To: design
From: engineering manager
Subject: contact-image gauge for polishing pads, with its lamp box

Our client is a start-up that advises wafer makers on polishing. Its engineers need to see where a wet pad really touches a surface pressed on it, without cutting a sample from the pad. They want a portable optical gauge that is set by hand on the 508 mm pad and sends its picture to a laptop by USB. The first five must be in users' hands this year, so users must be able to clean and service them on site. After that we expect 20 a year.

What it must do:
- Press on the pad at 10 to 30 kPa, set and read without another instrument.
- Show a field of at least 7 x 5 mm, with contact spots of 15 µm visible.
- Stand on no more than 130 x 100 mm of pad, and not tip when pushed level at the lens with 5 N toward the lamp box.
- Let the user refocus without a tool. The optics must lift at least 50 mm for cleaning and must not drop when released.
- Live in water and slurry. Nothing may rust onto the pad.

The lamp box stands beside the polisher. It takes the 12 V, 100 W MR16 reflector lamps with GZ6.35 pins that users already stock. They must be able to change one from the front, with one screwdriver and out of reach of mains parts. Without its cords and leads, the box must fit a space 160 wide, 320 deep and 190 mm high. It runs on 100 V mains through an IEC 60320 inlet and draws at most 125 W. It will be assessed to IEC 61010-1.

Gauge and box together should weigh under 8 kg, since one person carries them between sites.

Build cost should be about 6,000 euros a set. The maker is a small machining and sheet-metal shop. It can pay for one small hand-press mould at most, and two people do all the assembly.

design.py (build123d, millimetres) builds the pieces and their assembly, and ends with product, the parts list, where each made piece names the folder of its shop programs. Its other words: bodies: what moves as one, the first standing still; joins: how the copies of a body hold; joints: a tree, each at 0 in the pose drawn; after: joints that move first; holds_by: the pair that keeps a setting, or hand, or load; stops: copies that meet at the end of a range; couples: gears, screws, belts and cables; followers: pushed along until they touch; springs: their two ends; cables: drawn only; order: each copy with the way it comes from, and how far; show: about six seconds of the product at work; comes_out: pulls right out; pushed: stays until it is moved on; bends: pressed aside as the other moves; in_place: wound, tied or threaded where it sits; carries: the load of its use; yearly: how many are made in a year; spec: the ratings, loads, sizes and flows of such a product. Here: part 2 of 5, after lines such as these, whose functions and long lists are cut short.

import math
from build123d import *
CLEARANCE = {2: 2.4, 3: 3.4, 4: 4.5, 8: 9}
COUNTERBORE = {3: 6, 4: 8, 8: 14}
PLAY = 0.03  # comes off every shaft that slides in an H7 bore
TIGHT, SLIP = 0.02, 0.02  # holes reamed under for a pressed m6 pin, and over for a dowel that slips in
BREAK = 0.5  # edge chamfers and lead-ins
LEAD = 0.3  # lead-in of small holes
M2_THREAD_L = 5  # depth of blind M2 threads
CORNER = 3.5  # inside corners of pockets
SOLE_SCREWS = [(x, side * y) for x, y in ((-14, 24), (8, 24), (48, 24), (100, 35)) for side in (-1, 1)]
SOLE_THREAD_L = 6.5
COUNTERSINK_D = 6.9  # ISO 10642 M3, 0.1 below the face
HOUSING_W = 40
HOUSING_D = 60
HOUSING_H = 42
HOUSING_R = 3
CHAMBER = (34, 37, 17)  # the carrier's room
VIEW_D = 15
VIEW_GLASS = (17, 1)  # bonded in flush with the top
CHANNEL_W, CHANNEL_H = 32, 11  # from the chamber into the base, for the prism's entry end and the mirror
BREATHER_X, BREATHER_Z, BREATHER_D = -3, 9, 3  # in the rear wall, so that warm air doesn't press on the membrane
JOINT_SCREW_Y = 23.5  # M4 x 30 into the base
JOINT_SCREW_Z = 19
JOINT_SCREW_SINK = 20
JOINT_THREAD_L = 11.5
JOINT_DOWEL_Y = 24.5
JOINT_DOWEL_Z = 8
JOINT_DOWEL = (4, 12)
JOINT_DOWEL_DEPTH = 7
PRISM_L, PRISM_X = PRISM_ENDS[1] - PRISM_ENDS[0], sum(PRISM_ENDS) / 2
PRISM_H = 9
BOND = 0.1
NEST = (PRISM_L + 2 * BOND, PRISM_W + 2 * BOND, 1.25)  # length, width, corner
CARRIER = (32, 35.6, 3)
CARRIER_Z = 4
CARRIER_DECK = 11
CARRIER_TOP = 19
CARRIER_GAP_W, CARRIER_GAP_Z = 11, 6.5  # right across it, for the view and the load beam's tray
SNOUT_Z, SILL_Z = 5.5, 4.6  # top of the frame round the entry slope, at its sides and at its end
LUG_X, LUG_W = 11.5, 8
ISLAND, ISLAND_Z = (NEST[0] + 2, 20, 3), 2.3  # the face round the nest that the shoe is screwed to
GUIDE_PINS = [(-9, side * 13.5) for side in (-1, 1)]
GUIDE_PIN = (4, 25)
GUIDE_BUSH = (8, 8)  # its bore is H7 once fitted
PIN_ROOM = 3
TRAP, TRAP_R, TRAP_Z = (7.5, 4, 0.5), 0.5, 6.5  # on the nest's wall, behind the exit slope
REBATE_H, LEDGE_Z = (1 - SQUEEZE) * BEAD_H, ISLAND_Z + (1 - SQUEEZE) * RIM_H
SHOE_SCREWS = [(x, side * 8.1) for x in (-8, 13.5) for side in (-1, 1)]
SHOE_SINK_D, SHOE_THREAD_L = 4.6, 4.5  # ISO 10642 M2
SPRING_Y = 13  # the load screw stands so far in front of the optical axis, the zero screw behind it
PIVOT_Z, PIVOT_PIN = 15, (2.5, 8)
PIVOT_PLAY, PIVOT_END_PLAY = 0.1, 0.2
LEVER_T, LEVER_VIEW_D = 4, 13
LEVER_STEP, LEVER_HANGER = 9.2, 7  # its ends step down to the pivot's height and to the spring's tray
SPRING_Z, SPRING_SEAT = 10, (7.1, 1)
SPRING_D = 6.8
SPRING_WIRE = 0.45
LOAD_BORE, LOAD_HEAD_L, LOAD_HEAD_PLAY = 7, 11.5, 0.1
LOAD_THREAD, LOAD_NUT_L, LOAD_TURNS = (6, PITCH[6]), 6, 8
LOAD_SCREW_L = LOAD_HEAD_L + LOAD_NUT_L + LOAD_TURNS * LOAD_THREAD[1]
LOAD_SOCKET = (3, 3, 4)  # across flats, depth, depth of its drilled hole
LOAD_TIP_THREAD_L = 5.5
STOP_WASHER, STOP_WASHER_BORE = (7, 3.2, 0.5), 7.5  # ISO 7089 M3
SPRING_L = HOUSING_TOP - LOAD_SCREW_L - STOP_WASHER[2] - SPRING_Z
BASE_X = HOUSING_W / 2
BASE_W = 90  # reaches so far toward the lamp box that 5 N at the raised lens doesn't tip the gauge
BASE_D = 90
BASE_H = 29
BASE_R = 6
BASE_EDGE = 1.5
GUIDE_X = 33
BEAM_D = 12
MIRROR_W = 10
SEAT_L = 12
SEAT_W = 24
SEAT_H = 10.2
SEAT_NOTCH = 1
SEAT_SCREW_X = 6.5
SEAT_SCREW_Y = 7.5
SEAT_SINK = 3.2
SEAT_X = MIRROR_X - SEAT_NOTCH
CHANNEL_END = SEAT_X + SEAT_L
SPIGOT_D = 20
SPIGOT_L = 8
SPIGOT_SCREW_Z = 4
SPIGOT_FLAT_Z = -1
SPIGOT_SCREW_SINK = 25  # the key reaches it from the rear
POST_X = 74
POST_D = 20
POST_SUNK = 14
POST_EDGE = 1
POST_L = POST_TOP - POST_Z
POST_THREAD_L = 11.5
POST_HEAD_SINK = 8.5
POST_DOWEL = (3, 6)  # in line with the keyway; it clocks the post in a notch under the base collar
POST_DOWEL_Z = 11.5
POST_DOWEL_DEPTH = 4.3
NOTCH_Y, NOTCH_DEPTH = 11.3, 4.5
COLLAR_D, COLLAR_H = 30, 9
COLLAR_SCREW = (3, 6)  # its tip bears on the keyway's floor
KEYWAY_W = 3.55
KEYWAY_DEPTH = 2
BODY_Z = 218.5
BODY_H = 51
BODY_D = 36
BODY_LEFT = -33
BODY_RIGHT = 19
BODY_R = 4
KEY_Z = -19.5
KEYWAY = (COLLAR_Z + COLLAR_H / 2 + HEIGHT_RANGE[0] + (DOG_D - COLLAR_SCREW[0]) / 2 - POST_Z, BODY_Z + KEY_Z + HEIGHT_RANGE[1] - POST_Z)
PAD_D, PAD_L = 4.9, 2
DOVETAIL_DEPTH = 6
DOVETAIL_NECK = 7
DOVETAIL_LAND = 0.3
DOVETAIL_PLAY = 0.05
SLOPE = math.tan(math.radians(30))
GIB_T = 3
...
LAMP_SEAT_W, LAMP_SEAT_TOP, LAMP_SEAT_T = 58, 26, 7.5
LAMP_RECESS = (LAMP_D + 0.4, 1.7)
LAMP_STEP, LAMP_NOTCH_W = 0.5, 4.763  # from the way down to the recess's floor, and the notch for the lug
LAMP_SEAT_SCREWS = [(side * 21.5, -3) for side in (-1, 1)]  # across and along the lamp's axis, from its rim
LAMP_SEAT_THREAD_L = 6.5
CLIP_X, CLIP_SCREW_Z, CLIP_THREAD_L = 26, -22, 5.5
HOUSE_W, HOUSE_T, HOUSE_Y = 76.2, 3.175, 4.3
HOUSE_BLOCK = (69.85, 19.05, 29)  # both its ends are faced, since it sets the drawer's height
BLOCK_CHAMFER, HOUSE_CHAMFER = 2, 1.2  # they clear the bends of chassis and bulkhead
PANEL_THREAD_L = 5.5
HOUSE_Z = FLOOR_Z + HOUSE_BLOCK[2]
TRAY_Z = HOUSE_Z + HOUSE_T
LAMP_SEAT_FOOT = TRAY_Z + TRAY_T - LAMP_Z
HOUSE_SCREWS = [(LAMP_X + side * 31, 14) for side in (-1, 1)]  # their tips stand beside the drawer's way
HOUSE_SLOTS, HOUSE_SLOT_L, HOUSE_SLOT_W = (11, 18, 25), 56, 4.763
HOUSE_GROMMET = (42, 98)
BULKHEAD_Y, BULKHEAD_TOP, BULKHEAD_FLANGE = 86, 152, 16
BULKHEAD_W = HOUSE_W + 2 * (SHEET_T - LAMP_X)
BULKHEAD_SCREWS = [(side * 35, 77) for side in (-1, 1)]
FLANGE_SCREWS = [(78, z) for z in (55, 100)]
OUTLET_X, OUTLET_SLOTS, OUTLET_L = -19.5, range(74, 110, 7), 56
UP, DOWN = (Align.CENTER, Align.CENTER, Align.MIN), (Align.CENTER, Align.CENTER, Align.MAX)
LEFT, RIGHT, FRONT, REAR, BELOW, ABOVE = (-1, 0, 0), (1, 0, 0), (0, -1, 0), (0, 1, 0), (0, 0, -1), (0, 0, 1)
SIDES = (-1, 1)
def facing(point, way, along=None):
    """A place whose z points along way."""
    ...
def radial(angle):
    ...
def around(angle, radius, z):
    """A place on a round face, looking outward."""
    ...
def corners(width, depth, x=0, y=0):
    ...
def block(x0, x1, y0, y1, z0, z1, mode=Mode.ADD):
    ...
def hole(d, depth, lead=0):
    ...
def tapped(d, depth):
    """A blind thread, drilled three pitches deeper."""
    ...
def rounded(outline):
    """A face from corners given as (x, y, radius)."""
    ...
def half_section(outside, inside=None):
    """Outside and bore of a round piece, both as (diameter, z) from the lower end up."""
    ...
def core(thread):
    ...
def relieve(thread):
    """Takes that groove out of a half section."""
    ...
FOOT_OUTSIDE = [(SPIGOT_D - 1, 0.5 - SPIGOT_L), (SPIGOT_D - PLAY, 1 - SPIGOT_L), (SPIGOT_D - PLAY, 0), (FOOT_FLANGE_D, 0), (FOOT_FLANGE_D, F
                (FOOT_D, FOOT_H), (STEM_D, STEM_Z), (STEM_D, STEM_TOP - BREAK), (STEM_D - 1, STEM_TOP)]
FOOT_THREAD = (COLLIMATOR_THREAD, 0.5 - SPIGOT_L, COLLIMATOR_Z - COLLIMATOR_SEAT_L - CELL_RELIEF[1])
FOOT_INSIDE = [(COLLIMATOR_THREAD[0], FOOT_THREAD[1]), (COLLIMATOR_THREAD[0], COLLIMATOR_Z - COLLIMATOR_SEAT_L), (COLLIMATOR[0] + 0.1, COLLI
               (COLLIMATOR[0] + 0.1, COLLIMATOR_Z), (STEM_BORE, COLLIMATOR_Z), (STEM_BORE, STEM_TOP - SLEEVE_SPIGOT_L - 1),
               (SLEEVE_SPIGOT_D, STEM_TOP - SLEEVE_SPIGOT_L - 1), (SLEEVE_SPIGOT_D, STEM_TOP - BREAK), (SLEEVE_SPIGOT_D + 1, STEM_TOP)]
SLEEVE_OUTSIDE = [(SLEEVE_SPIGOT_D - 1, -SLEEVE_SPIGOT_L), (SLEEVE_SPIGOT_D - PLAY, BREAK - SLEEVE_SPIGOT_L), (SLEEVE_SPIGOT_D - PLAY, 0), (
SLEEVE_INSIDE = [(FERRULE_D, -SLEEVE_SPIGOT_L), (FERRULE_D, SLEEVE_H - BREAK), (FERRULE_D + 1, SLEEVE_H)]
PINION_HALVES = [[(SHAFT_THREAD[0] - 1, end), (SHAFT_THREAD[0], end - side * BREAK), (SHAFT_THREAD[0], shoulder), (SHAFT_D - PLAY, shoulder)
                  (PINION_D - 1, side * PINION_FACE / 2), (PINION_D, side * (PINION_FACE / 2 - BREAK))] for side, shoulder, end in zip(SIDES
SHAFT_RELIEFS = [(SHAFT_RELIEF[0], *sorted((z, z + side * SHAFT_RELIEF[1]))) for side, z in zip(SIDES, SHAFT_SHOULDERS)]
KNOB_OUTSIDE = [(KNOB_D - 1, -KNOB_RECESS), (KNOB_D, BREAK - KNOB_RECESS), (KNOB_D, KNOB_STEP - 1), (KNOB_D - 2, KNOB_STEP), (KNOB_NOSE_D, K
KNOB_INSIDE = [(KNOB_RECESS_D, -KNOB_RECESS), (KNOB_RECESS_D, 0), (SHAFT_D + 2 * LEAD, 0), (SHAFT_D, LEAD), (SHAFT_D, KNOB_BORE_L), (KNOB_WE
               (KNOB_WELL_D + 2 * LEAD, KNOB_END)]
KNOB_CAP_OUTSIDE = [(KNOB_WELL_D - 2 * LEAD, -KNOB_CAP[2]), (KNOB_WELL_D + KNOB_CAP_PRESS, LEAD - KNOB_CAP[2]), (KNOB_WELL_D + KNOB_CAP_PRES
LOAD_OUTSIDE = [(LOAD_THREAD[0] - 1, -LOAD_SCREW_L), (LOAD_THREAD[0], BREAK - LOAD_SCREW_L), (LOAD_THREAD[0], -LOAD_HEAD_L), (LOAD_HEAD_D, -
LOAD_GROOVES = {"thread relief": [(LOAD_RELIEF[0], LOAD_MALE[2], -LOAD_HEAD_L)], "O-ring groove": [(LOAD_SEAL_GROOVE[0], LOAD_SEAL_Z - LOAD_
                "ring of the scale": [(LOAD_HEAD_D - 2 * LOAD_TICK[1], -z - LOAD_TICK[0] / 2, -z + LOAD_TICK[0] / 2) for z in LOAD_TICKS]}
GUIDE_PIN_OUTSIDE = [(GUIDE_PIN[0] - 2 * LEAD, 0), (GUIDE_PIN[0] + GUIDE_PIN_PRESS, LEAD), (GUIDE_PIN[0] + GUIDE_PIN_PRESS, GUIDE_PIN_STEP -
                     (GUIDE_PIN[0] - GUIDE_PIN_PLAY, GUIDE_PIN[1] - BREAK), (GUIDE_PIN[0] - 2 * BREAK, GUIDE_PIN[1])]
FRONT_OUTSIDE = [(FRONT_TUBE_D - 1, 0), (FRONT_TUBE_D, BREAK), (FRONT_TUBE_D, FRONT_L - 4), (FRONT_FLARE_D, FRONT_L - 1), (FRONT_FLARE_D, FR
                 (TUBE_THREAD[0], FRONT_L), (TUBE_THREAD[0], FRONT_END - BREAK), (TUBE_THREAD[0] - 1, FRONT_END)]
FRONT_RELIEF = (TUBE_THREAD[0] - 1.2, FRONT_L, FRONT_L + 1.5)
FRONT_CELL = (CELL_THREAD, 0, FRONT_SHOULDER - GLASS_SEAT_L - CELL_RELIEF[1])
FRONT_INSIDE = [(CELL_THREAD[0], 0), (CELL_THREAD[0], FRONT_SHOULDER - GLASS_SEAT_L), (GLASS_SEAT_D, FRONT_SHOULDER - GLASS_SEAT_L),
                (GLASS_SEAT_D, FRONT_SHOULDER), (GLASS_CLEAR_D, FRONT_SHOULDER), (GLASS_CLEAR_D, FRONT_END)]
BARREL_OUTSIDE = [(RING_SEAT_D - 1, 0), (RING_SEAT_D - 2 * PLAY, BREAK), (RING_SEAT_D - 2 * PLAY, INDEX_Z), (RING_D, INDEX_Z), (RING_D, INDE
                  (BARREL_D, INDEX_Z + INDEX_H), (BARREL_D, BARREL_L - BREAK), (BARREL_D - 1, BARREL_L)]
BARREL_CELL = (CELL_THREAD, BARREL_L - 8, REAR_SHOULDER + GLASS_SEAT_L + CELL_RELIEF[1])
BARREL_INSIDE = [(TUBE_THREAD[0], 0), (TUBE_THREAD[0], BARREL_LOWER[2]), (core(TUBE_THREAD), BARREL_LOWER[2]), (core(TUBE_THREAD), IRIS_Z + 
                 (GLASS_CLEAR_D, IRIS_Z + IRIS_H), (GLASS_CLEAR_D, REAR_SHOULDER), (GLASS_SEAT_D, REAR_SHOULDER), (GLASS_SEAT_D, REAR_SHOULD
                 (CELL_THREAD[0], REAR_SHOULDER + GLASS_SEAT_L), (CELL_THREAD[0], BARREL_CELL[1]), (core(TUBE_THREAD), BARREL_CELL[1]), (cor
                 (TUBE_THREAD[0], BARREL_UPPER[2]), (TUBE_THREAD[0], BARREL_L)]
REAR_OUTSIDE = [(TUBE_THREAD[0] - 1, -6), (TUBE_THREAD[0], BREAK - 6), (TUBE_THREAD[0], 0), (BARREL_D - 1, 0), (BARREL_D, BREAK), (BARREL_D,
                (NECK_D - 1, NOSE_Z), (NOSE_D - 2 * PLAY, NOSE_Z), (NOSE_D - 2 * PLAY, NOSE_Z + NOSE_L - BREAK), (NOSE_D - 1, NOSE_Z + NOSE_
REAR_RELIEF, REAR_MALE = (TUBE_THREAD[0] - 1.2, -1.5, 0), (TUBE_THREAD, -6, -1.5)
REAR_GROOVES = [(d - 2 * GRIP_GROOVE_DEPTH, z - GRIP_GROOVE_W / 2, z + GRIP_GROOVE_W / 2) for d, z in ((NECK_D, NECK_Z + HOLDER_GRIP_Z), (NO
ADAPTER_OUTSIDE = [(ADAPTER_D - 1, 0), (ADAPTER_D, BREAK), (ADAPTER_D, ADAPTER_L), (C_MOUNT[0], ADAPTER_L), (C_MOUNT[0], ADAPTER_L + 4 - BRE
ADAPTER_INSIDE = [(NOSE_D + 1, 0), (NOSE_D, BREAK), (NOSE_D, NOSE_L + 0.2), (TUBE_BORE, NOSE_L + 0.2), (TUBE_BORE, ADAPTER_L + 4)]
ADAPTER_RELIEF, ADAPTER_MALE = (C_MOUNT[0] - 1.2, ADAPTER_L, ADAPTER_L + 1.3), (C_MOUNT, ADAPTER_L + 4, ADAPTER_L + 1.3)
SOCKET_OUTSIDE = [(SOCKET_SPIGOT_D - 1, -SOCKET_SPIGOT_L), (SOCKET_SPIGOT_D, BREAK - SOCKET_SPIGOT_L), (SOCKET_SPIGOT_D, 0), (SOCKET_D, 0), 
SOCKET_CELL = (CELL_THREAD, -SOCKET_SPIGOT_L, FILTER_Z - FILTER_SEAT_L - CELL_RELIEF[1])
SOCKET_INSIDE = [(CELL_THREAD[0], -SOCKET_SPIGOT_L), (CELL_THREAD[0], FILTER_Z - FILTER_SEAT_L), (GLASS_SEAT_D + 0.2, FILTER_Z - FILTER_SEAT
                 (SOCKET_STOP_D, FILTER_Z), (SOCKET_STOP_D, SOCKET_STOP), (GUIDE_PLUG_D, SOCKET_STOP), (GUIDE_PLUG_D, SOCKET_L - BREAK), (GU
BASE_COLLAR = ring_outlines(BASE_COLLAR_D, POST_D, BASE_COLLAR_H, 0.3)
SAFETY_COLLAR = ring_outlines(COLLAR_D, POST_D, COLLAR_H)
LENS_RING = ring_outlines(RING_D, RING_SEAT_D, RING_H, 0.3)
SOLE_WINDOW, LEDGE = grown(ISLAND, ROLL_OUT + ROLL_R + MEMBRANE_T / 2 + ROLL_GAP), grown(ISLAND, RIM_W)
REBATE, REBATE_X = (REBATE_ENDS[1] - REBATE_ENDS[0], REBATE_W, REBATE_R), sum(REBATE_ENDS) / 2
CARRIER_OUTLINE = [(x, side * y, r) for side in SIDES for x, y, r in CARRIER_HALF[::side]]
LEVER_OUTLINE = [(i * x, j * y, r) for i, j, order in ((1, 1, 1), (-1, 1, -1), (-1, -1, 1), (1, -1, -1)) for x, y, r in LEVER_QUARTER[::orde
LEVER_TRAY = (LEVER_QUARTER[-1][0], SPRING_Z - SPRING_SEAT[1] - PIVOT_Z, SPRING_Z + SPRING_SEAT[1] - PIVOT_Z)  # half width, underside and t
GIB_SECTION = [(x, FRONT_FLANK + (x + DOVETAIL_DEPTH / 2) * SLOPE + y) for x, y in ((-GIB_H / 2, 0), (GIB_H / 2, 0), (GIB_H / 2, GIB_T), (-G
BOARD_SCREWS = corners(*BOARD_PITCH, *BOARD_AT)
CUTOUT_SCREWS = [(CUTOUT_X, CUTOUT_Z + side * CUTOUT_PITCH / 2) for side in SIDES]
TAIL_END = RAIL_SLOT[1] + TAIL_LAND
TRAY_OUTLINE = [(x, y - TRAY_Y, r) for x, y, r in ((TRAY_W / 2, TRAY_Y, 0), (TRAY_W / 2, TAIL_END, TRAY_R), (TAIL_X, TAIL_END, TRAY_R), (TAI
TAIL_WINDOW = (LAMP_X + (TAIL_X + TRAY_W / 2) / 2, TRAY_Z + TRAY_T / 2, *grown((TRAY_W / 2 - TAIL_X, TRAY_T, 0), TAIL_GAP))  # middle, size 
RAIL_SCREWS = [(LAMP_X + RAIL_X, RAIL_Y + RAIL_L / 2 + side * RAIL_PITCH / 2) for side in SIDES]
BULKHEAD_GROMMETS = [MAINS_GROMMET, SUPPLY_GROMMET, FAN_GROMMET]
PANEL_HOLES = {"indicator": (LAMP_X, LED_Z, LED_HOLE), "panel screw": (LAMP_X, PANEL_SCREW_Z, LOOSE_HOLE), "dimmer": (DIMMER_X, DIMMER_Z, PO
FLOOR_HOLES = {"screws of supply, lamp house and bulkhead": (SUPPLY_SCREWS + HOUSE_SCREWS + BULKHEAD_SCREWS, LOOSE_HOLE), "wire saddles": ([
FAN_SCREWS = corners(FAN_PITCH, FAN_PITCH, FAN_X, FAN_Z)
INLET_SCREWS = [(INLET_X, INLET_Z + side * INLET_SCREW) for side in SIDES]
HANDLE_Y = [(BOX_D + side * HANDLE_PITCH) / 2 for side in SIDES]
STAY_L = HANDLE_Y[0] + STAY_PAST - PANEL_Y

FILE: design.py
def make_base():
    with BuildPart() as base:
        with BuildSketch():
            with Locations((BASE_X + BASE_W / 2, 0)):
                RectangleRounded(BASE_W, BASE_D, BASE_R)
        extrude(amount=BASE_H)
        fillet(base.edges().group_by(Axis.Z)[-1], BASE_EDGE)
        with Locations((POST_X, 0, BASE_H)):
            hole(POST_D, POST_SUNK, BREAK)
            hole(CLEARANCE[8], BASE_H)
        with BuildSketch(Plane.XY.offset(BASE_H)):
            SlotCenterPoint((POST_X, 0.8 * NOTCH_Y), (POST_X, NOTCH_Y), POST_DOWEL[0] + SLIP)
        extrude(amount=-NOTCH_DEPTH, mode=Mode.SUBTRACT)
        with Locations(facing((POST_X, 0, 0), BELOW)):
            hole(COUNTERBORE[8], POST_HEAD_SINK)
        with Locations((GUIDE_X, 0, BASE_H)):
            hole(SPIGOT_D, SPIGOT_L, BREAK)
            hole(BEAM_D, BASE_H)
        with BuildSketch():  # the beam's channel, with the mirror at its end
            RectangleRounded(CHANNEL_END, CHANNEL_W, CORNER, align=(Align.MIN, Align.CENTER))
        extrude(amount=CHANNEL_H, mode=Mode.SUBTRACT)
        with BuildSketch():
            with Locations((REBATE_X, 0)):
                RectangleRounded(*REBATE)
        extrude(amount=REBATE_H, mode=Mode.SUBTRACT)
        with Locations(*[facing((SEAT_X + SEAT_SCREW_X, side * SEAT_SCREW_Y, CHANNEL_H), BELOW) for side in SIDES], *[facing((x, y, 0), BELOW) for x, y in SOLE_SCREWS if x > BASE_X]):
            tapped(3, SOLE_THREAD_L)
        with Locations(*[facing((BASE_X, side * JOINT_SCREW_Y, JOINT_SCREW_Z), LEFT) for side in SIDES]):
            tapped(4, JOINT_THREAD_L)
        with Locations(*[facing((BASE_X, side * JOINT_DOWEL_Y, JOINT_DOWEL_Z), LEFT) for side in SIDES]):
            hole(JOINT_DOWEL[0] - TIGHT, JOINT_DOWEL_DEPTH, LEAD)
        with Locations(facing((GUIDE_X, BASE_D / 2, BASE_H - SPIGOT_SCREW_Z), REAR)):
            hole(CLEARANCE[4], SPIGOT_SCREW_SINK)
            hole(4, BASE_D / 2)
    return base.part


def make_prism_housing():
    with BuildPart() as housing:
        with BuildSketch():
            RectangleRounded(HOUSING_W, HOUSING_D, HOUSING_R)
        extrude(amount=HOUSING_H)
        chamfer(housing.edges().group_by(Axis.Z)[-1], BREAK)
        with BuildSketch():
            RectangleRounded(CHAMBER[0], CHAMBER[1], CORNER)
        extrude(amount=CHAMBER[2], mode=Mode.SUBTRACT)
        block(0, HOUSING_W, -CHANNEL_W / 2, CHANNEL_W / 2, 0, CHANNEL_H, Mode.SUBTRACT)
        with BuildSketch():
            with Locations((REBATE_X, 0)):
                RectangleRounded(*REBATE)
        extrude(amount=REBATE_H, mode=Mode.SUBTRACT)
        with Locations((0, 0, HOUSING_H)):
            hole(VIEW_D, HOUSING_H)
            hole(VIEW_GLASS[0] + 2 * BOND, VIEW_GLASS[1])
        with Locations((0, -SPRING_Y, HOUSING_H)):
            hole(LOAD_BORE, LOAD_HEAD_L, LEAD)
        with Locations(*[facing((0, side * SPRING_Y, 0), BELOW) for side in SIDES]):
            hole(LOAD_THREAD[0], HOUSING_H)
            hole(STOP_WASHER_BORE, HOUSING_H - LOAD_HEAD_L - LOAD_NUT_L)
        with Locations(facing((BREATHER_X, HOUSING_D / 2, BREATHER_Z), REAR)):
            hole(BREATHER_D, HOUSING_D / 2)
        with Locations(*[facing((x, y, CHAMBER[2]), BELOW) for x, y in GUIDE_PINS]):
            hole(GUIDE_BUSH[0], GUIDE_BUSH[1], LEAD)
            hole(GUIDE_BUSH[0] - 0.2, GUIDE_BUSH[1] + BREAK)  # the reamer's run-out
            hole(CLEARANCE[4], GUIDE_BUSH[1] + PIN_ROOM)
        with Locations(*[facing((x, y, 0), BELOW) for x, y in SOLE_SCREWS if x < BASE_X]):
            tapped(3, SOLE_THREAD_L)
        with Locations(*[facing((-HOUSING_W / 2, side * JOINT_SCREW_Y, JOINT_SCREW_Z), LEFT) for side in SIDES]):
            hole(COUNTERBORE[4], JOINT_SCREW_SINK)
            hole(CLEARANCE[4], HOUSING_W)
        with Locations(*[facing((HOUSING_W / 2, side * JOINT_DOWEL_Y, JOINT_DOWEL_Z), RIGHT) for side in SIDES]):
            hole(JOINT_DOWEL[0] + SLIP, JOINT_DOWEL_DEPTH, LEAD)
    return housing.part


def make_prism_carrier():
    """Its origin is the middle of the prism's contact face."""
    length, width, corner = CARRIER
    with BuildPart() as carrier:
        with BuildSketch(Plane.XY.offset(CARRIER_Z)):
            add(rounded(CARRIER_OUTLINE))
        extrude(amount=CARRIER_TOP - CARRIER_Z)
        block(length / 2, length, -width, width, SNOUT_Z, CARRIER_TOP, Mode.SUBTRACT)
        for plan, low, high in ((LEDGE, LEDGE_Z, CARRIER_Z), (ISLAND, ISLAND_Z, LEDGE_Z)):
            with BuildSketch(Plane.XY.offset(low)):
                with Locations((PRISM_X, 0)):
                    RectangleRounded(*plan)
            extrude(amount=high - low)
        block(-LUG_X, LUG_X, -width, width, CARRIER_DECK, CARRIER_TOP, Mode.SUBTRACT)
        block(-CARRIER_GAP_W / 2, CARRIER_GAP_W / 2, -width, width, CARRIER_GAP_Z, CARRIER_TOP, Mode.SUBTRACT)
        for side in SIDES:  # the right end is cut down to a lug and two thin wings
            block(0, length, side * LUG_W / 2, side * width, CARRIER_DECK, CARRIER_TOP, Mode.SUBTRACT)
            block(0, length, side * LEDGE[1] / 2, side * width, CARRIER_GAP_Z, CARRIER_TOP, Mode.SUBTRACT)
        with BuildSketch():
            with Locations((PRISM_X, 0)):
                RectangleRounded(*NEST)
        extrude(amount=PRISM_H, mode=Mode.SUBTRACT)
        block(length / 2, length, -NEST[1] / 2, NEST[1] / 2, SILL_Z, SNOUT_Z, Mode.SUBTRACT)  # the beam comes in over this sill
        with Locations(*[facing((x, y, ISLAND_Z), BELOW) for x, y in SHOE_SCREWS]):
            tapped(2, SHOE_THREAD_L)
            hole(2, BOND, BOND)
        with Locations(*[facing((x, y, CARRIER_Z), BELOW) for x, y in GUIDE_PINS]):
            hole(GUIDE_PIN[0], CARRIER_TOP)
        with Locations(*[facing((side * length / 2, 0, PIVOT_Z), (side, 0, 0)) for side in SIDES]):
            hole(PIVOT_PIN[0] - TIGHT, length / 2, LEAD)
    return carrier.part


def make_load_beam():
    """A ring round the view, with the spring's tray in front and the zero screw's seat behind. Its origin is the middle of its pivot."""
    (half, low, high), reach = LEVER_TRAY, 2 * SPRING_Y
    with BuildPart() as beam:
        with BuildSketch(Plane.XY.offset(low)):
            add(rounded(LEVER_OUTLINE))
            Circle(LEVER_VIEW_D / 2, mode=Mode.SUBTRACT)
        extrude(amount=LEVER_T / 2 - low)
        block(-reach, reach, -LEVER_HANGER, reach, low, -LEVER_T / 2, Mode.SUBTRACT)
        for side in SIDES:
            block(side * half, side * reach, -reach, 0, low, -LEVER_T / 2, Mode.SUBTRACT)
        block(-reach, reach, -reach, -LEVER_STEP, high, LEVER_T, Mode.SUBTRACT)
        block(-reach, reach, LEVER_STEP, reach, 0, LEVER_T, Mode.SUBTRACT)
        with Locations((0, -SPRING_Y, high)):
            hole(*SPRING_SEAT)
        with Locations(facing((LUG_X, 0, 0), RIGHT)):
            hole(PIVOT_PIN[0] + PIVOT_PLAY, 2 * LUG_X)
    return beam.part


def make_load_screw():
    """Its origin is the middle of its top."""
    key, depth, drilled = LOAD_SOCKET
    with BuildPart() as part:
        with BuildSketch(Plane.XZ):
            Polygon(*half_section(LOAD_OUTSIDE), align=None)
            for d, z0, z1 in sum(LOAD_GROOVES.values(), []):
                with Locations((d / 2, z0)):
                    Rectangle(d, z1 - z0, align=(Align.MIN, Align.MIN), mode=Mode.SUBTRACT)
        revolve(axis=Axis.Z)
        hole(key, drilled)
        with BuildSketch():
            RegularPolygon(key / 2, 6, major_radius=False)
        extrude(amount=-depth, mode=Mode.SUBTRACT)
        with Locations(facing((0, 0, -LOAD_SCREW_L), BELOW)):
            tapped(3, LOAD_TIP_THREAD_L)
    return part.part


def make_guide_pin():
    with BuildPart() as pin:
        with BuildSketch(Plane.XZ):
            Polygon(*half_section(GUIDE_PIN_OUTSIDE), align=None)
        revolve(axis=Axis.Z)
    return pin.part


def make_load_spring():
    with BuildPart() as spring:
        with BuildSketch():
            Circle(SPRING_D / 2)
            Circle(SPRING_D / 2 - SPRING_WIRE, mode=Mode.SUBTRACT)
        extrude(amount=SPRING_L)
    return spring.part


def make_light_trap():
    with BuildPart() as trap:
        with BuildSketch():
            RectangleRounded(TRAP[0], TRAP[1], TRAP_R)
        extrude(amount=TRAP[2])
    return trap.part


def make_mirror_seat():
    with BuildPart() as seat:
        block(0, SEAT_L, -SEAT_W / 2, SEAT_W / 2, -SEAT_H, 0)
        block(0, SEAT_NOTCH, -MIRROR_W / 2 - BOND, MIRROR_W / 2 + BOND, -SEAT_H, 0, Mode.SUBTRACT)
        with Locations(*[facing((SEAT_SCREW_X, side * SEAT_SCREW_Y, -SEAT_H), BELOW) for side in SIDES]):
            hole(COUNTERBORE[3], SEAT_SINK)
            hole(CLEARANCE[3], SEAT_H)
    return seat.part


def make_guide_holder():
    with BuildPart() as holder:
        with BuildSketch(Plane.XZ):
            Polygon(*half_section(FOOT_OUTSIDE, FOOT_INSIDE), align=None)
            relieve(FOOT_THREAD)
        revolve(axis=Axis.Z)
        block(-SPIGOT_D, SPIGOT_D, SPIGOT_D / 2 - FLAT_DEPTH, SPIGOT_D, -SPIGOT_L, SPIGOT_FLAT_Z, Mode.SUBTRACT)  # flat for the base's set screw
        with Locations(facing((0, -STEM_D / 2, STEM_SCREW_Z), FRONT)):
            hole(3, STEM_D / 2)
    return holder.part


def make_guide_sleeve():
    with BuildPart() as sleeve:
        with BuildSketch(Plane.XZ):
            Polygon(*half_section(SLEEVE_OUTSIDE, SLEEVE_INSIDE), align=None)
        revolve(axis=Axis.Z)
        with Locations(facing((0, -SLEEVE_D / 2, SLEEVE_SCREW_Z), FRONT)):
            hole(3, SLEEVE_D / 2)
    return sleeve.part


def retaining_ring(thread, bore):
    """Presses on the glass with its face at z = 0; a key takes the slots in the other."""
    with BuildPart() as ring:
        with BuildSketch():
            Circle(thread[0] / 2)
            Circle(bore / 2, mode=Mode.SUBTRACT)
        extrude(amount=RETAINER_T)
        block(-thread[0], thread[0], -KEY_SLOT_W / 2, KEY_SLOT_W / 2, RETAINER_T - KEY_SLOT_DEPTH, RETAINER_T, Mode.SUBTRACT)
    return ring.part


def make_collimator_ring():
    return retaining_ring(COLLIMATOR_THREAD, STEM_BORE)


def make_retaining_ring():
    return retaining_ring(CELL_THREAD, GLASS_CLEAR_D)


# ---- Post and focus head ----

def make_post():
    with BuildPart() as post:
        Cylinder((POST_D - PLAY) / 2, POST_L, align=UP)
        chamfer(post.edges().filter_by(GeomType.CIRCLE), POST_EDGE)
        with Locations(facing((0, 0, 0), BELOW)):
            tapped(8, POST_THREAD_L)
        with Locations(facing((0, POST_D / 2, POST_DOWEL_Z), REAR)):
            hole(POST_DOWEL[0] - TIGHT, POST_DOWEL_DEPTH)
        with BuildSketch(Plane.XZ.offset(-POST_D / 2)):  # keyway
            with Locations((0, sum(KEYWAY) / 2)):
                SlotCenterToCenter(KEYWAY[1] - KEYWAY[0], KEYWAY_W, rotation=90)
        extrude(amount=KEYWAY_DEPTH, mode=Mode.SUBTRACT)
    return post.part


def make_base_collar():
    with BuildPart() as collar:
        with BuildSketch(Plane.XZ):
            Polygon(*half_section(*BASE_COLLAR), align=None)
        revolve(axis=Axis.Z)
    return collar.part


def make_safety_collar():
    with BuildPart() as collar:
        with BuildSketch(Plane.XZ):
            Polygon(*half_section(*SAFETY_COLLAR), align=None)
        revolve(axis=Axis.Z)
        with Locations(facing((0, COLLAR_D / 2, COLLAR_H / 2), REAR)):
            hole(COLLAR_SCREW[0], COLLAR_D / 2)
    return collar.part


def make_focus_body():
    with BuildPart() as body:
        block(BODY_LEFT, BODY_RIGHT, -BODY_D / 2, BODY_D / 2, -BODY_H / 2, BODY_H / 2)
        fillet(body.edges().filter_by(Axis.Z).group_by(Axis.X)[-1], BODY_R)
        with BuildSketch():  # dovetail and the rack's way
            with Locations((BODY_LEFT, 0)):
                Polygon((0, -FRONT_FLANK), (DOVETAIL_DEPTH, -FRONT_FLANK - DOVETAIL_DEPTH * SLOPE), (DOVETAIL_DEPTH, REAR_FLANK + DOVETAIL_DEPTH * SLOPE), (0, REAR_FLANK), align=None)
                Rectangle(RACK_WAY_DEPTH, RACK_WAY_W, align=(Align.MIN, Align.CENTER))
            with Locations((BODY_LEFT, -FRONT_FLANK - DOVETAIL_LAND)):
                Rectangle(DOVETAIL_DEPTH, FRONT_FLANK + REAR_FLANK + 2 * DOVETAIL_LAND, align=(Align.MIN, Align.MIN))
        extrude(amount=BODY_H / 2, both=True, mode=Mode.SUBTRACT)
        with BuildSketch(Plane.YZ.offset(BODY_LEFT)):  # its ends stop the slide
            with Locations((STOP_Y, 0)):
                SlotOverall(STOP_SLOT_L, STOP_SLOT_W, rotation=90)
        extrude(amount=STOP_SLOT_DEPTH, mode=Mode.SUBTRACT)
        with Locations(*[facing((0, 0, side * BODY_H / 2), (0, 0, side)) for side in SIDES]):
            hole(POST_D, BODY_H, BREAK)
        with Locations(*[facing((PINION_X, side * BODY_D / 2, 0), (0, side, 0)) for side in SIDES]):
            hole(BUSH_D, BODY_D, BREAK)
        with Locations(*[facing((BODY_LEFT + DOVETAIL_DEPTH / 2, BODY_D / 2, z), REAR) for z in GIB_SCREWS]):
            hole(3, BODY_D / 2)
        with Locations(facing((0, BODY_D / 2, KEY_Z), REAR)):
            hole(5, BODY_D / 2)
        with Locations(facing((BODY_RIGHT, 0, 0), RIGHT)):
            hole(6, BODY_RIGHT)
    return body.part


def make_clamp_pad():
    with BuildPart() as pad:
        Cylinder(PAD_D / 2, PAD_L, align=UP)
        chamfer(pad.edges().group_by(Axis.Z)[-1], LEAD)
    return pad.part

def make_slide():
    with BuildPart() as slide:
        with BuildSketch():
            Rectangle(SLIDE_T, BODY_D, align=(Align.MAX, Align.CENTER))
            land = TONGUE_H - DOVETAIL_LAND / SLOPE
            Polygon((0, -DOVETAIL_NECK), (land, -TONGUE_Y), (TONGUE_H, -TONGUE_Y), (TONGUE_H, TONGUE_Y), (land, TONGUE_Y), (0, DOVETAIL_NECK), align=None)
            with Locations((TONGUE_H, 0)):
                Rectangle(RACK_SUNK, RACK_W + DOVETAIL_PLAY, align=(Align.MAX, Align.CENTER), mode=Mode.SUBTRACT)
        extrude(amount=BODY_H / 2, both=True)
        with Locations(*[facing((TONGUE_H - RACK_SUNK, 0, side * RACK_SCREW_Z), RIGHT) for side in SIDES]):
            tapped(2, M2_THREAD_L)
        with Locations(*[facing((-SLIDE_T, 0, HOLDER_Z + z - BODY_Z), LEFT) for z in HOLDER_SCREWS]):
            tapped(4, HOLDER_THREAD_L)
        with Locations(*[facing((-SLIDE_T, side * HOLDER_DOWEL_Y, HOLDER_Z + HOLDER_DOWEL_Z - BODY_Z), LEFT) for side in SIDES]):
            hole(HOLDER_DOWEL[0] - TIGHT, HOLDER_DOWEL_DEPTH, LEAD)
        with Locations(facing((-SLIDE_T, STOP_Y, STOP_Z), LEFT)):
            hole(COUNTERBORE[3], STOP_SINK)
            hole(3, SLIDE_T)
    return slide.part


def make_gib():
    with BuildPart() as gib:
        with BuildSketch():
            Polygon(*GIB_SECTION, align=None)
        extrude(amount=GIB_L / 2, both=True)
        with Locations(*[facing((0, GIB_DIMPLE_Y + GIB_T, z), REAR) for z in GIB_SCREWS]):
            hole(GIB_DIMPLE_D, GIB_T)
    return gib.part


def make_rack():
    with BuildPart() as rack:
        block(0, RACK_H, -RACK_W / 2, RACK_W / 2, -RACK_L / 2, RACK_L / 2)
        pitch, lean = math.pi * MODULE, math.tan(math.radians(PRESSURE_ANGLE))
        gap = pitch / 4 + BACKLASH / 2
        with BuildSketch(Plane.XZ):
            with Locations((RACK_LINE, 0)):
                with GridLocations(0, pitch, 1, RACK_GAPS):
                    Polygon(*[(h * MODULE, side * (gap + h * MODULE * lean)) for h, side in ((-1.25, -1), (1, -1), (1, 1), (-1.25, 1))], align=None)
        extrude(amount=RACK_W, both=True, mode=Mode.SUBTRACT)
        for side in SIDES:  # lands for the screws, under the pinion's reach
            block(RACK_LAND, RACK_H, -RACK_W, RACK_W, side * RACK_TOOTHED / 2, side * RACK_L, Mode.SUBTRACT)
        with Locations(*[facing((RACK_LAND, 0, side * RACK_SCREW_Z), RIGHT) for side in SIDES]):
            hole(CLEARANCE[2], RACK_LAND)
    return rack.part


def make_pinion():
    angle = math.radians(PRESSURE_ANGLE)
    base, root, tip = MODULE * TEETH / 2 * math.cos(angle), PINION_D / 2 - 2.25 * MODULE, PINION_D / 2 + 0.05
    half = (math.pi / 2 + 2 * SHIFT * math.tan(angle) - BACKLASH / MODULE) / TEETH + math.tan(angle) - angle
    rolls = [math.sqrt((tip / base) ** 2 - 1) * k / 6 for k in range(7)]
    involute = [(base * math.hypot(1, t), math.pi / TEETH - half + t - math.atan(t)) for t in rolls]
    with BuildPart() as pinion:
        with BuildSketch(Plane.XZ):
            Polygon(*half_section(PINION_HALVES[0] + PINION_HALVES[1][::-1]), align=None)
            for d, z0, z1 in SHAFT_RELIEFS:
                with Locations((d / 2, z0)):
                    Rectangle(d, z1 - z0, align=(Align.MIN, Align.MIN), mode=Mode.SUBTRACT)
        revolve(axis=Axis.Z)
        with BuildSketch(mode=Mode.PRIVATE) as gap:
            with BuildLine():
                flanks = [Spline(*[(r * math.cos(a), side * r * math.sin(a)) for r, a in involute]) for side in SIDES]
                Polyline(flanks[0] @ 0, (root, -root * involute[0][1]), (root, root * involute[0][1]), flanks[1] @ 0)
                Polyline(flanks[0] @ 1, (tip + 1, 0), flanks[1] @ 1)
            make_face()
        with BuildSketch():
            with PolarLocations(0, TEETH, 180 / TEETH):
                add(gap.sketch)
        extrude(amount=PINION_FACE / 2, both=True, mode=Mode.SUBTRACT)
        for z in SHAFT_FLATS:
            block(-SHAFT_D, FLAT_DEPTH - SHAFT_D / 2, -SHAFT_D, SHAFT_D, z - FLAT_L / 2, z + FLAT_L / 2, Mode.SUBTRACT)
    return pinion.part


def make_focus_knob():
    """Its origin is the floor of the recess, which presses on the friction washer in front and on the disc springs behind.
    A lock nut in its well takes that thrust; its set screw, tightened last, carries only the torque."""
    with BuildPart() as knob:
        with BuildSketch(Plane.XZ):
            Polygon(*half_section(KNOB_OUTSIDE, KNOB_INSIDE), align=None)
        revolve(axis=Axis.Z)
        with Locations(facing((KNOB_D / 2, 0, KNOB_SCREW_Z), RIGHT)):
            hole(3, KNOB_D / 2)
            hole(CLEARANCE[3], KNOB_SCREW_SINK)
    return knob.part


def make_knob_cap():
    with BuildPart() as cap:
        with BuildSketch(Plane.XZ):
            Polygon(*half_section(KNOB_CAP_OUTSIDE), align=None)
        revolve(axis=Axis.Z)
    return cap.part


def make_lens_holder():
    with BuildPart() as holder:
        block(-HOLDER_W / 2, HOLDER_END, -HOLDER_W / 2, HOLDER_W / 2, 0, HOLDER_H)
        fillet(holder.edges().filter_by(Axis.Z).group_by(Axis.X)[0], HOLDER_R)
        block(HOLDER_BACK, HOLDER_END, -HOLDER_W / 2, HOLDER_W / 2, 0, HOLDER_TALL)
        with Locations(facing((0, 0, 0), BELOW)):
            hole(NECK_D, HOLDER_H, BREAK)
        with Locations(*[facing(Vector(way) * HOLDER_W / 2 + Vector(0, 0, HOLDER_GRIP_Z), way) for way in HOLDER_GRIPS]):
            hole(3, HOLDER_W / 2)
        with Locations(*[facing((HOLDER_BACK, 0, z), LEFT) for z in HOLDER_SCREWS]):
            hole(COUNTERBORE[4], HOLDER_SINK)
            hole(CLEARANCE[4], HOLDER_END - HOLDER_BACK)
        with Locations(*[facing((HOLDER_END, side * HOLDER_DOWEL_Y, HOLDER_DOWEL_Z), RIGHT) for side in SIDES]):
            hole(HOLDER_DOWEL[0] + SLIP, HOLDER_DOWEL_DEPTH, LEAD)
    return holder.part


# ---- Lens ----

def make_front_tube():
    with BuildPart() as tube:
        with BuildSketch(Plane.XZ):
            Polygon(*half_section(FRONT_OUTSIDE, FRONT_INSIDE), align=None)
            relieve(FRONT_CELL)
            with Locations((FRONT_RELIEF[0] / 2, FRONT_RELIEF[1])):
                Rectangle(FRONT_RELIEF[0], FRONT_RELIEF[2] - FRONT_RELIEF[1], align=(Align.MIN, Align.MIN), mode=Mode.SUBTRACT)
        revolve(axis=Axis.Z)
    return tube.part


def make_lens_barrel():
    with BuildPart() as barrel:
        with BuildSketch(Plane.XZ):
            Polygon(*half_section(BARREL_OUTSIDE, BARREL_INSIDE), align=None)
            relieve(BARREL_CELL)
        revolve(axis=Axis.Z)
        with BuildSketch(Plane.XZ.offset(IRIS_SLOT_Y)):  # its ends stop the ring
            with Locations((0, IRIS_PIN_Z)):
                SlotOverall(IRIS_SLOT_L, IRIS_SLOT_W)
        extrude(amount=RING_D, mode=Mode.SUBTRACT)
        with BuildSketch(Plane.XZ.offset(RING_D / 2 - INDEX_DEPTH)):  # index mark
            with Locations((0, INDEX_Z)):
                SlotCenterToCenter(2 * TICK_L, TICK_W, rotation=90)
        extrude(amount=INDEX_DEPTH, mode=Mode.SUBTRACT)
    return barrel.part


def make_lens_ring():
    with BuildPart() as ring:
        with BuildSketch(Plane.XZ):
            Polygon(*half_section(*LENS_RING), align=None)
        revolve(axis=Axis.Z)
        with Locations(around(-90, RING_D / 2, IRIS_PIN_Z)):
            hole(2, RING_D / 2)
        with Locations(around(RING_LOCK_ANGLE, RING_D / 2, RING_LOCK_Z)):
            hole(3, RING_D / 2)
        with Locations(*[Vector(radial(a - 90)) * RING_D / 2 + Vector(0, 0, RING_H) for a in TICKS]):
            hole(TICK_W, TICK_L)
    return ring.part


def make_rear_tube():
    with BuildPart() as tube:
        with BuildSketch(Plane.XZ):
            Polygon(*half_section(REAR_OUTSIDE, [(TUBE_BORE, REAR_OUTSIDE[0][1]), (TUBE_BORE, REAR_OUTSIDE[-1][1])]), align=None)
            for d, z0, z1 in [REAR_RELIEF, *REAR_GROOVES]:
                with Locations((d / 2, z0)):
                    Rectangle(d, z1 - z0, align=(Align.MIN, Align.MIN), mode=Mode.SUBTRACT)
        revolve(axis=Axis.Z)
    return tube.part


def make_mount_adapter():
    with BuildPart() as adapter:
        with BuildSketch(Plane.XZ):
            Polygon(*half_section(ADAPTER_OUTSIDE, ADAPTER_INSIDE), align=None)
            with Locations((ADAPTER_RELIEF[0] / 2, ADAPTER_RELIEF[1])):
                Rectangle(ADAPTER_RELIEF[0], ADAPTER_RELIEF[2] - ADAPTER_RELIEF[1], align=(Align.MIN, Align.MIN), mode=Mode.SUBTRACT)
        revolve(axis=Axis.Z)
        with Locations(*[around(angle, ADAPTER_D / 2, ADAPTER_SCREW_Z) for angle in (0, ADAPTER_SET_ANGLE - ADAPTER_THUMB_ANGLE)]):
            hole(3, ADAPTER_D / 2)
    return adapter.part


# ---- Camera ----

def case_screws(z, out=0):
    """Two screws each through the cover's front and rear and through the side plate, as (point, way)."""
    return [((side * CAMERA_SCREW_X, way[1] * (CAMERA_D / 2 + out), z), way) for way in (FRONT, REAR) for side in SIDES] + [((CAMERA_W / 2 + out, side * CAMERA_SCREW_Y, z), RIGHT) for side in SIDES]


def channel(width, height, thickness, bend):
    """A U of sheet, open toward +y, its web's outer face on y = 0."""
    with BuildSketch(mode=Mode.PRIVATE) as section:
        RectangleRounded(width, 2 * height, bend + thickness, align=(Align.CENTER, Align.MIN))
        with Locations((0, thickness)):
            RectangleRounded(width - 2 * thickness, 2 * height, bend, align=(Align.CENTER, Align.MIN), mode=Mode.SUBTRACT)
        Rectangle(width, height, align=(Align.CENTER, Align.MIN), mode=Mode.INTERSECT)
    return section.sketch


def make_camera_mount():
    with BuildPart() as mount:
        with BuildSketch(Plane.XY.offset(CAMERA_Z)):
            RectangleRounded(CAMERA_W, CAMERA_D, CAMERA_R)
        extrude(amount=MOUNT_H)
        Cylinder(CAMERA_BOSS_D / 2, CAMERA_Z, align=UP)
        with Locations(facing((0, 0, 0), BELOW)):
            hole(C_MOUNT[0], MOUNT_THREAD_L)
            hole(core(C_MOUNT), MOUNT_BORE_L)
            hole(APERTURE_D, CAMERA_Z + MOUNT_H)
        with BuildSketch(Plane.XY.offset(CAMERA_Z + MOUNT_H)):
            RectangleRounded(SENSOR_POCKET[0], SENSOR_POCKET[1], CORNER)
        extrude(amount=-SENSOR_POCKET[2], mode=Mode.SUBTRACT)
        with Locations(*[(x, y, CAMERA_Z + MOUNT_H) for x, y in corners(*CAMERA_POSTS)]):
            tapped(2, M2_THREAD_L)
        with Locations(*[facing(*screw) for screw in case_screws(CAMERA_Z + CAMERA_SCREW_Z[0])]):
            tapped(2, CASE_THREAD_L)
    return mount.part


def make_sensor_seal():
    with BuildPart() as seal:
        with BuildSketch():
            RectangleRounded(SEAL[0], SEAL[1], CORNER)
            Circle(SEAL_D / 2, mode=Mode.SUBTRACT)
        extrude(amount=SEAL[2])
    return seal.part


def make_camera_back():
    with BuildPart() as back:
        with BuildSketch():
            RectangleRounded(CAMERA_W, CAMERA_D, CAMERA_R)
            with Locations((USB_X, 0)):
                RectangleRounded(*USB_WINDOW, mode=Mode.SUBTRACT)
        extrude(amount=-BACK_H)
        with BuildSketch(Plane.XY.offset(-BACK_H)):
            RectangleRounded(*BACK_POCKET, CORNER)
        extrude(amount=BACK_H - BACK_LID, mode=Mode.SUBTRACT)
        with Locations(*[facing(*screw) for screw in case_screws(CAMERA_SCREW_Z[1] - CAMERA_H)]):
            hole(2, CAMERA_D / 4)
    return back.part


def make_camera_cover():
    with BuildPart() as cover:
        with BuildSketch():
            with Locations(Location((-CAMERA_W / 2 - CAMERA_T, 0), -90)):
                add(channel(CAMERA_D + 2 * CAMERA_T, CAMERA_W + CAMERA_T - COVER_GAP, CAMERA_T, CAMERA_BEND))
        extrude(amount=CAMERA_H)
        with Locations(*[facing(point, way) for z in CAMERA_SCREW_Z for point, way in case_screws(z, CAMERA_T) if way != RIGHT]):
            hole(CLEARANCE[2], CAMERA_T)
    return cover.part


def make_camera_side_plate():
    with BuildPart() as plate:
        with BuildSketch():
            RectangleRounded(CAMERA_D + 2 * CAMERA_T, CAMERA_H, BREAK, align=(Align.CENTER, Align.MIN))
            with Locations(*[(side * CAMERA_SCREW_Y, z) for side in SIDES for z in CAMERA_SCREW_Z]):
                Circle(CLEARANCE[2] / 2, mode=Mode.SUBTRACT)
        extrude(amount=CAMERA_T)
    return plate.part


# ---- Lamp box ----

def drawer_outline(gap=0):
    """The drawer's plate with its tab, from the lamp's axis, as (x, z, radius); with a gap, its window."""
    side, top, bottom = DRAWER_W / 2 + gap, DRAWER_Z + DRAWER_H / 2 + gap - LAMP_Z, DRAWER_Z - DRAWER_H / 2 - gap - LAMP_Z
    tab, tip = LOCK_TAB / 2 + gap, LOCK_Z - LOCK_TAB / 2 - gap - LAMP_Z
    corner, root, end = DRAWER_R + gap, 1.5 - gap, 4 + gap
    return [(-side, bottom, corner), (LOCK_X - tab, bottom, root), (LOCK_X - tab, tip, end), (LOCK_X + tab, tip, end), (LOCK_X + tab, bottom, root), (side, bottom, corner), (side, top, corner), (-side, top, corner)]


def make_chassis():
    with BuildPart() as chassis:
        with BuildSketch(Plane.YZ):
            with Locations((BOX_D / 2, FOOT_HEIGHT)):
                add(channel(REAR_Y - PANEL_Y, CHASSIS_H, SHEET_T, SHEET_BEND))
        extrude(amount=PANEL_W / 2, both=True)
        fillet(chassis.edges().filter_by(Axis.Y).group_by(Axis.Z)[-1], COVER_BEND)
        for side in SIDES:  # room for lips and flanges, with their reliefs
            block(side * RELIEF_X, side * BOX_W, 0, BOX_D, 0, FOOT_HEIGHT + SET_BACK, Mode.SUBTRACT)
            block(side * RELIEF_X, side * BOX_W, 0, BOX_D, SIDE_FLANGE_Z[0] - RELIEF, SIDE_FLANGE_Z[1] + RELIEF, Mode.SUBTRACT)
        block(-TOP_FLANGE_W / 2 - RELIEF, TOP_FLANGE_W / 2 + RELIEF, 0, BOX_D, CEILING_Z - SET_BACK, BOX_TOP, Mode.SUBTRACT)
        with BuildSketch(Plane.YZ):  # top flanges and their stays
            with Locations(Location((BOX_D / 2, CEILING_Z), 180)):
                add(channel(REAR_Y - PANEL_Y, FLANGE, SHEET_T, SHEET_BEND))
        extrude(amount=TOP_FLANGE_W / 2, both=True)
        with BuildSketch(Plane.XY.offset(CEILING_Z)):
            with Locations((0, BOX_D / 2)):
                Rectangle(BOX_W, REAR_Y - PANEL_Y - 2 * FLANGE)
            with Locations((0, PANEL_Y), (0, REAR_Y)):
                RectangleRounded(STAY_W, 2 * STAY_L, STAY_R, mode=Mode.SUBTRACT)
            with Locations(*[(0, y) for y in HANDLE_Y]):
                Circle(CLINCH[4][0] / 2)
        extrude(amount=-SHEET_T, mode=Mode.SUBTRACT)
        with BuildSketch(Plane.XY.offset(SIDE_FLANGE_Z[0])):  # side flanges
            with Locations((0, PANEL_Y), Location((0, REAR_Y), 180)):
                add(channel(CHASSIS_W, FLANGE, SHEET_T, SHEET_BEND))
        extrude(amount=SIDE_FLANGE_Z[1] - SIDE_FLANGE_Z[0])
        with BuildSketch(Plane.XZ.offset(-LIP_Y[1])):
            with Locations((0, FOOT_HEIGHT)):
                add(channel(CHASSIS_W, LIP_H, SHEET_T, SHEET_BEND))
        extrude(amount=LIP_Y[1] - LIP_Y[0])
        with BuildSketch(Plane.XZ.offset(-PANEL_Y)):  # front panel
            with Locations((LAMP_X, LAMP_Z)):
                add(rounded(drawer_outline(DRAWER_GAP)))
            with Locations((SWITCH_X, SWITCH_Z)):
                Rectangle(*SWITCH_CUT)
            for x, z, d in PANEL_HOLES.values():
                with Locations((x, z)):
                    Circle(d / 2)
        extrude(amount=-SHEET_T, mode=Mode.SUBTRACT)
        with BuildSketch(Plane.XZ.offset(-REAR_Y)):  # rear panel
            for z, length in GRILLE:
                with Locations((FAN_X, FAN_Z + z)):
                    SlotOverall(length, VENT_W)
            with Locations((INLET_X, INLET_Z)):
                RectangleRounded(*INLET_CUT)
            for places, d in ((FAN_SCREWS, CLEARANCE[4]), (INLET_SCREWS, CLEARANCE[3]), ([(EARTH_X, EARTH_Z)], 4)):
                with Locations(*places):
                    Circle(d / 2)
        extrude(amount=SHEET_T, mode=Mode.SUBTRACT)
        with BuildSketch(Plane.XY.offset(FOOT_HEIGHT)):  # floor: it has no vent, and a screw or saddle fills each hole
            for places, d in (*FLOOR_HOLES.values(), (FEET, CLINCH[3][0])):
                with Locations(*places):
                    Circle(d / 2)
        extrude(amount=SHEET_T, mode=Mode.SUBTRACT)
        with Locations(*[facing((side * CHASSIS_W / 2, y, COVER_SCREW_Z), (side, 0, 0)) for side in SIDES for y in COVER_SCREW_Y]):
            hole(CLINCH[3][0], SHEET_T)
    return chassis.part


def make_box_cover():
    with BuildPart() as cover:
        with BuildSketch(Plane.XZ):
            with Locations(Location((0, FOOT_HEIGHT + BOX_H), 180)):
                add(channel(BOX_W, BOX_H, COVER_T, COVER_BEND))
        extrude(amount=-BOX_D)
        fillet(cover.edges().filter_by(Axis.X).group_by(Axis.Z)[0], COVER_R)
        with Locations(*[(0, y, FOOT_HEIGHT + BOX_H) for y in HANDLE_Y]):
            hole(CLEARANCE[4], COVER_T)
        with Locations(*[facing((side * BOX_W / 2, y, COVER_SCREW_Z), (side, 0, 0)) for side in SIDES for y in COVER_SCREW_Y]):
            hole(LOOSE_HOLE, COVER_T)
        with Locations(facing((BOX_W / 2, COVER_EARTH_Y, COVER_EARTH_Z), RIGHT)):  # earth stud
            hole(4, COVER_T)
        with BuildSketch(Plane.YZ.offset(BOX_W / 2)):  # air inlet on the right
            with Locations(*[(y, SIDE_VENT_Z) for y in SIDE_VENTS]):
                SlotOverall(SIDE_VENT_L, VENT_W, rotation=90)
        extrude(amount=-COVER_T, mode=Mode.SUBTRACT)
    return cover.part


def make_bulkhead():
    """It stands on the floor behind the lamp house, its foot and flanges toward the front."""
    back = BULKHEAD_Y + SHEET_T
    with BuildPart() as bulkhead:
        with BuildSketch(Plane.XY.offset(FLOOR_Z + SET_BACK)):
            with Locations(Location((0, back), 180)):
                add(channel(BULKHEAD_W, BULKHEAD_FLANGE, SHEET_T, SHEET_BEND))
        extrude(amount=BULKHEAD_TOP - FLOOR_Z - SET_BACK)
        with BuildSketch(Plane.YZ):
            with Locations((back - BULKHEAD_FLANGE, FLOOR_Z)):
                add(channel(2 * BULKHEAD_FLANGE, BULKHEAD_FLANGE, SHEET_T, SHEET_BEND))
                Rectangle(BULKHEAD_FLANGE, BULKHEAD_FLANGE, align=(Align.MIN, Align.MIN), mode=Mode.INTERSECT)
        extrude(amount=BULKHEAD_W / 2 - SET_BACK, both=True)
        with BuildSketch(Plane.XZ.offset(-back)):
            with Locations(*[(OUTLET_X, z) for z in OUTLET_SLOTS]):
                SlotOverall(OUTLET_L, VENT_W)
            with Locations(TAIL_WINDOW[:2]):
                RectangleRounded(*TAIL_WINDOW[2:])
            for places, d in ((BULKHEAD_GROMMETS, GROMMET[0]), (BOARD_SCREWS + CUTOUT_SCREWS, CLINCH[3][0])):
                with Locations(*places):
                    Circle(d / 2)
        extrude(amount=SHEET_T, mode=Mode.SUBTRACT)
        with Locations(*[facing((x, y, FLOOR_Z), BELOW) for x, y in BULKHEAD_SCREWS]):
            hole(CLINCH[3][0], SHEET_T)
        with Locations(*[facing((-BULKHEAD_W / 2, y, z), LEFT) for y, z in FLANGE_SCREWS]):
            hole(LOOSE_HOLE, SHEET_T)
    return bulkhead.part


def make_house_block():
    with BuildPart() as foot:
        block(LAMP_X - HOUSE_BLOCK[0] / 2, LAMP_X + HOUSE_BLOCK[0] / 2, PANEL_Y + SHEET_T, PANEL_Y + SHEET_T + HOUSE_BLOCK[1], FLOOR_Z, HOUSE_Z)
        chamfer(foot.edges().group_by(Axis.Z)[0].sort_by(Axis.Y)[0], BLOCK_CHAMFER)
        with Locations(*[(x, y, HOUSE_Z) for x, y in HOUSE_SCREWS]):
            hole(CLEARANCE[3], HOUSE_BLOCK[2])
        with Locations(facing((LAMP_X + LOCK_X, PANEL_Y + SHEET_T, LOCK_Z), FRONT)):
            tapped(4, LOCK_THREAD_L)
        with Locations(facing((LAMP_X, PANEL_Y + SHEET_T, PANEL_SCREW_Z), FRONT)):
            tapped(3, PANEL_THREAD_L)
    return foot.part


def make_lamp_house():
    middle, right = HOUSE_Z + HOUSE_W / 2, LAMP_X + HOUSE_W / 2
    with BuildPart() as house:
        with BuildSketch(Plane.XZ.offset(-BULKHEAD_Y)):
            with Locations((LAMP_X, middle)):
                Rectangle(HOUSE_W, HOUSE_W)
                Rectangle(HOUSE_W - 2 * HOUSE_T, HOUSE_W - 2 * HOUSE_T, mode=Mode.SUBTRACT)
        extrude(amount=BULKHEAD_Y - HOUSE_Y)
        chamfer(house.edges().group_by(Axis.Y)[-1].sort_by(Axis.X)[0], HOUSE_CHAMFER)
        with BuildSketch(Plane((LAMP_X, 0, HOUSE_Z + HOUSE_W), REAR, ABOVE), Plane((right, 0, middle), REAR, RIGHT)):  # air inlets
            with Locations(*[(y, 0) for y in HOUSE_SLOTS]):
                SlotOverall(HOUSE_SLOT_L, HOUSE_SLOT_W, rotation=90)
        extrude(amount=-HOUSE_T, mode=Mode.SUBTRACT)
        with Locations(facing((right, *HOUSE_GROMMET), RIGHT)):
            hole(GROMMET[0], HOUSE_T)
        with Locations(*[facing((x, y, HOUSE_Z), BELOW) for x, y in HOUSE_SCREWS], *[facing((right - HOUSE_W, y, z), LEFT) for y, z in FLANGE_SCREWS]):
            hole(3, HOUSE_T)
        with Locations(*[facing((x, y, HOUSE_Z), BELOW) for x, y in RAIL_SCREWS]):
            hole(CLEARANCE[3], HOUSE_T, (COUNTERSINK_D - CLEARANCE[3]) / 2)
    return house.part


def socket_holes(depth, screw):
    hole(SOCKET_HOLE, depth)
    with Locations(*[(side * SOCKET_SCREW_X, 0) for side in SIDES]):
        hole(screw, depth)


def make_drawer_front():
    """Its origin is the socket's, on its outer face."""
    with BuildPart() as front:
        with BuildSketch():
            add(rounded(drawer_outline()))
            with Locations((LOCK_X, LOCK_Z - LAMP_Z)):
                Circle(LOCK_HOLE / 2, mode=Mode.SUBTRACT)
        extrude(amount=-SHEET_T)
        socket_holes(SHEET_T, CLEARANCE[3])
    return front.part


def make_drawer_tray():
    """An angle that slides on the lamp house's floor; its origin is under the lamp's axis, in its front face."""
    length, height = TAIL_END - TRAY_Y, TRAY_TOP - TRAY_Z
    with BuildPart() as tray:
        with BuildSketch(Plane.YZ):
            with Locations((length, 0)):
                add(channel(2 * length, height, TRAY_T, TRAY_BEND))
            Rectangle(length, height, align=(Align.MIN, Align.MIN), mode=Mode.INTERSECT)
        extrude(amount=TRAY_W / 2, both=True)
        fillet(tray.edges().filter_by(Axis.Y).group_by(Axis.Z)[-1], TRAY_R)
        with BuildSketch():
            add(rounded(TRAY_OUTLINE))
            with Locations((RAIL_X, sum(RAIL_SLOT) / 2 - TRAY_Y)):
                SlotOverall(RAIL_SLOT[1] - RAIL_SLOT[0], RAIL_W + RAIL_PLAY, rotation=90, mode=Mode.SUBTRACT)
        extrude(amount=height, mode=Mode.INTERSECT)
        with Locations(facing((0, 0, LAMP_Z - TRAY_Z), FRONT, RIGHT)):
            socket_holes(TRAY_T, 3)
        with Locations((0, TIE_DOWN_Y - TIE_DOWN_REACH - TRAY_Y, TRAY_T)):
            hole(3, TRAY_T)
        with Locations(*[facing((x, LAMP_Y + y - TRAY_Y, 0), BELOW) for x, y in LAMP_SEAT_SCREWS]):
            hole(CLEARANCE[3], TRAY_T, (COUNTERSINK_D - CLEARANCE[3]) / 2)
    return tray.part


def make_drawer_guide():
    """Its origin is the middle of its foot."""
    neck = TRAY_T + RAIL_LIFT
    with BuildPart() as guide:
        with BuildSketch():
            SlotOverall(RAIL_L, RAIL_W, rotation=90)
        extrude(amount=neck)
        with BuildSketch(Plane.XY.offset(neck)):
            RectangleRounded(RAIL_HEAD[0], RAIL_L + 2, 2)
        extrude(amount=RAIL_HEAD[1])
        with GridLocations(0, RAIL_PITCH, 1, 2):
            Hole(3 / 2)
    return guide.part

def make_guide_socket():
    with BuildPart() as socket:
        with BuildSketch(Plane.XZ):
            Polygon(*half_section(SOCKET_OUTSIDE, SOCKET_INSIDE), align=None)
            relieve(SOCKET_CELL)
        revolve(axis=Axis.Z)
        with Locations(*[(side * SOCKET_SCREW_X, 0, SOCKET_L) for side in SIDES]):
            hole(COUNTERBORE[3], SOCKET_SINK)
            hole(CLEARANCE[3], SOCKET_L)
        with Locations(facing((0, SOCKET_D / 2, SOCKET_SET_Z), REAR)):
            hole(4, SOCKET_D / 2)
    return socket.part


def make_lamp_seat():
    """Its origin is the middle of the lamp's rim, which slides down a way from above until the clips push it into the recess."""
    with BuildPart() as seat:
        block(-LAMP_SEAT_W / 2, LAMP_SEAT_W / 2, LAMP_SEAT_FOOT, LAMP_SEAT_TOP, -LAMP_SEAT_T, LAMP_RECESS[1])
        block(-LAMP_RECESS[0] / 2, LAMP_RECESS[0] / 2, 0, LAMP_SEAT_TOP, LAMP_STEP, LAMP_RECESS[1], Mode.SUBTRACT)
        with BuildSketch():
            Circle(LAMP_RECESS[0] / 2)
            Rectangle(LAMP_NOTCH_W, LAMP_SEAT_TOP, align=(Align.CENTER, Align.MIN))
        extrude(amount=LAMP_RECESS[1], mode=Mode.SUBTRACT)
        hole(LAMP_CLEAR_D, LAMP_SEAT_T)
        block(-RAIL_X - RAIL_NOTCH[0] / 2, -RAIL_X + RAIL_NOTCH[0] / 2, LAMP_SEAT_FOOT, LAMP_SEAT_FOOT + RAIL_NOTCH[1], -LAMP_SEAT_T, LAMP_RECESS[1], Mode.SUBTRACT)
        with Locations(*[(side * CLIP_X, CLIP_SCREW_Z, LAMP_RECESS[1]) for side in SIDES]):
            tapped(3, CLIP_THREAD_L)
        with Locations(*[facing((x, LAMP_SEAT_FOOT, z), FRONT) for x, z in LAMP_SEAT_SCREWS]):
            tapped(3, LAMP_SEAT_THREAD_L)
    return seat.part
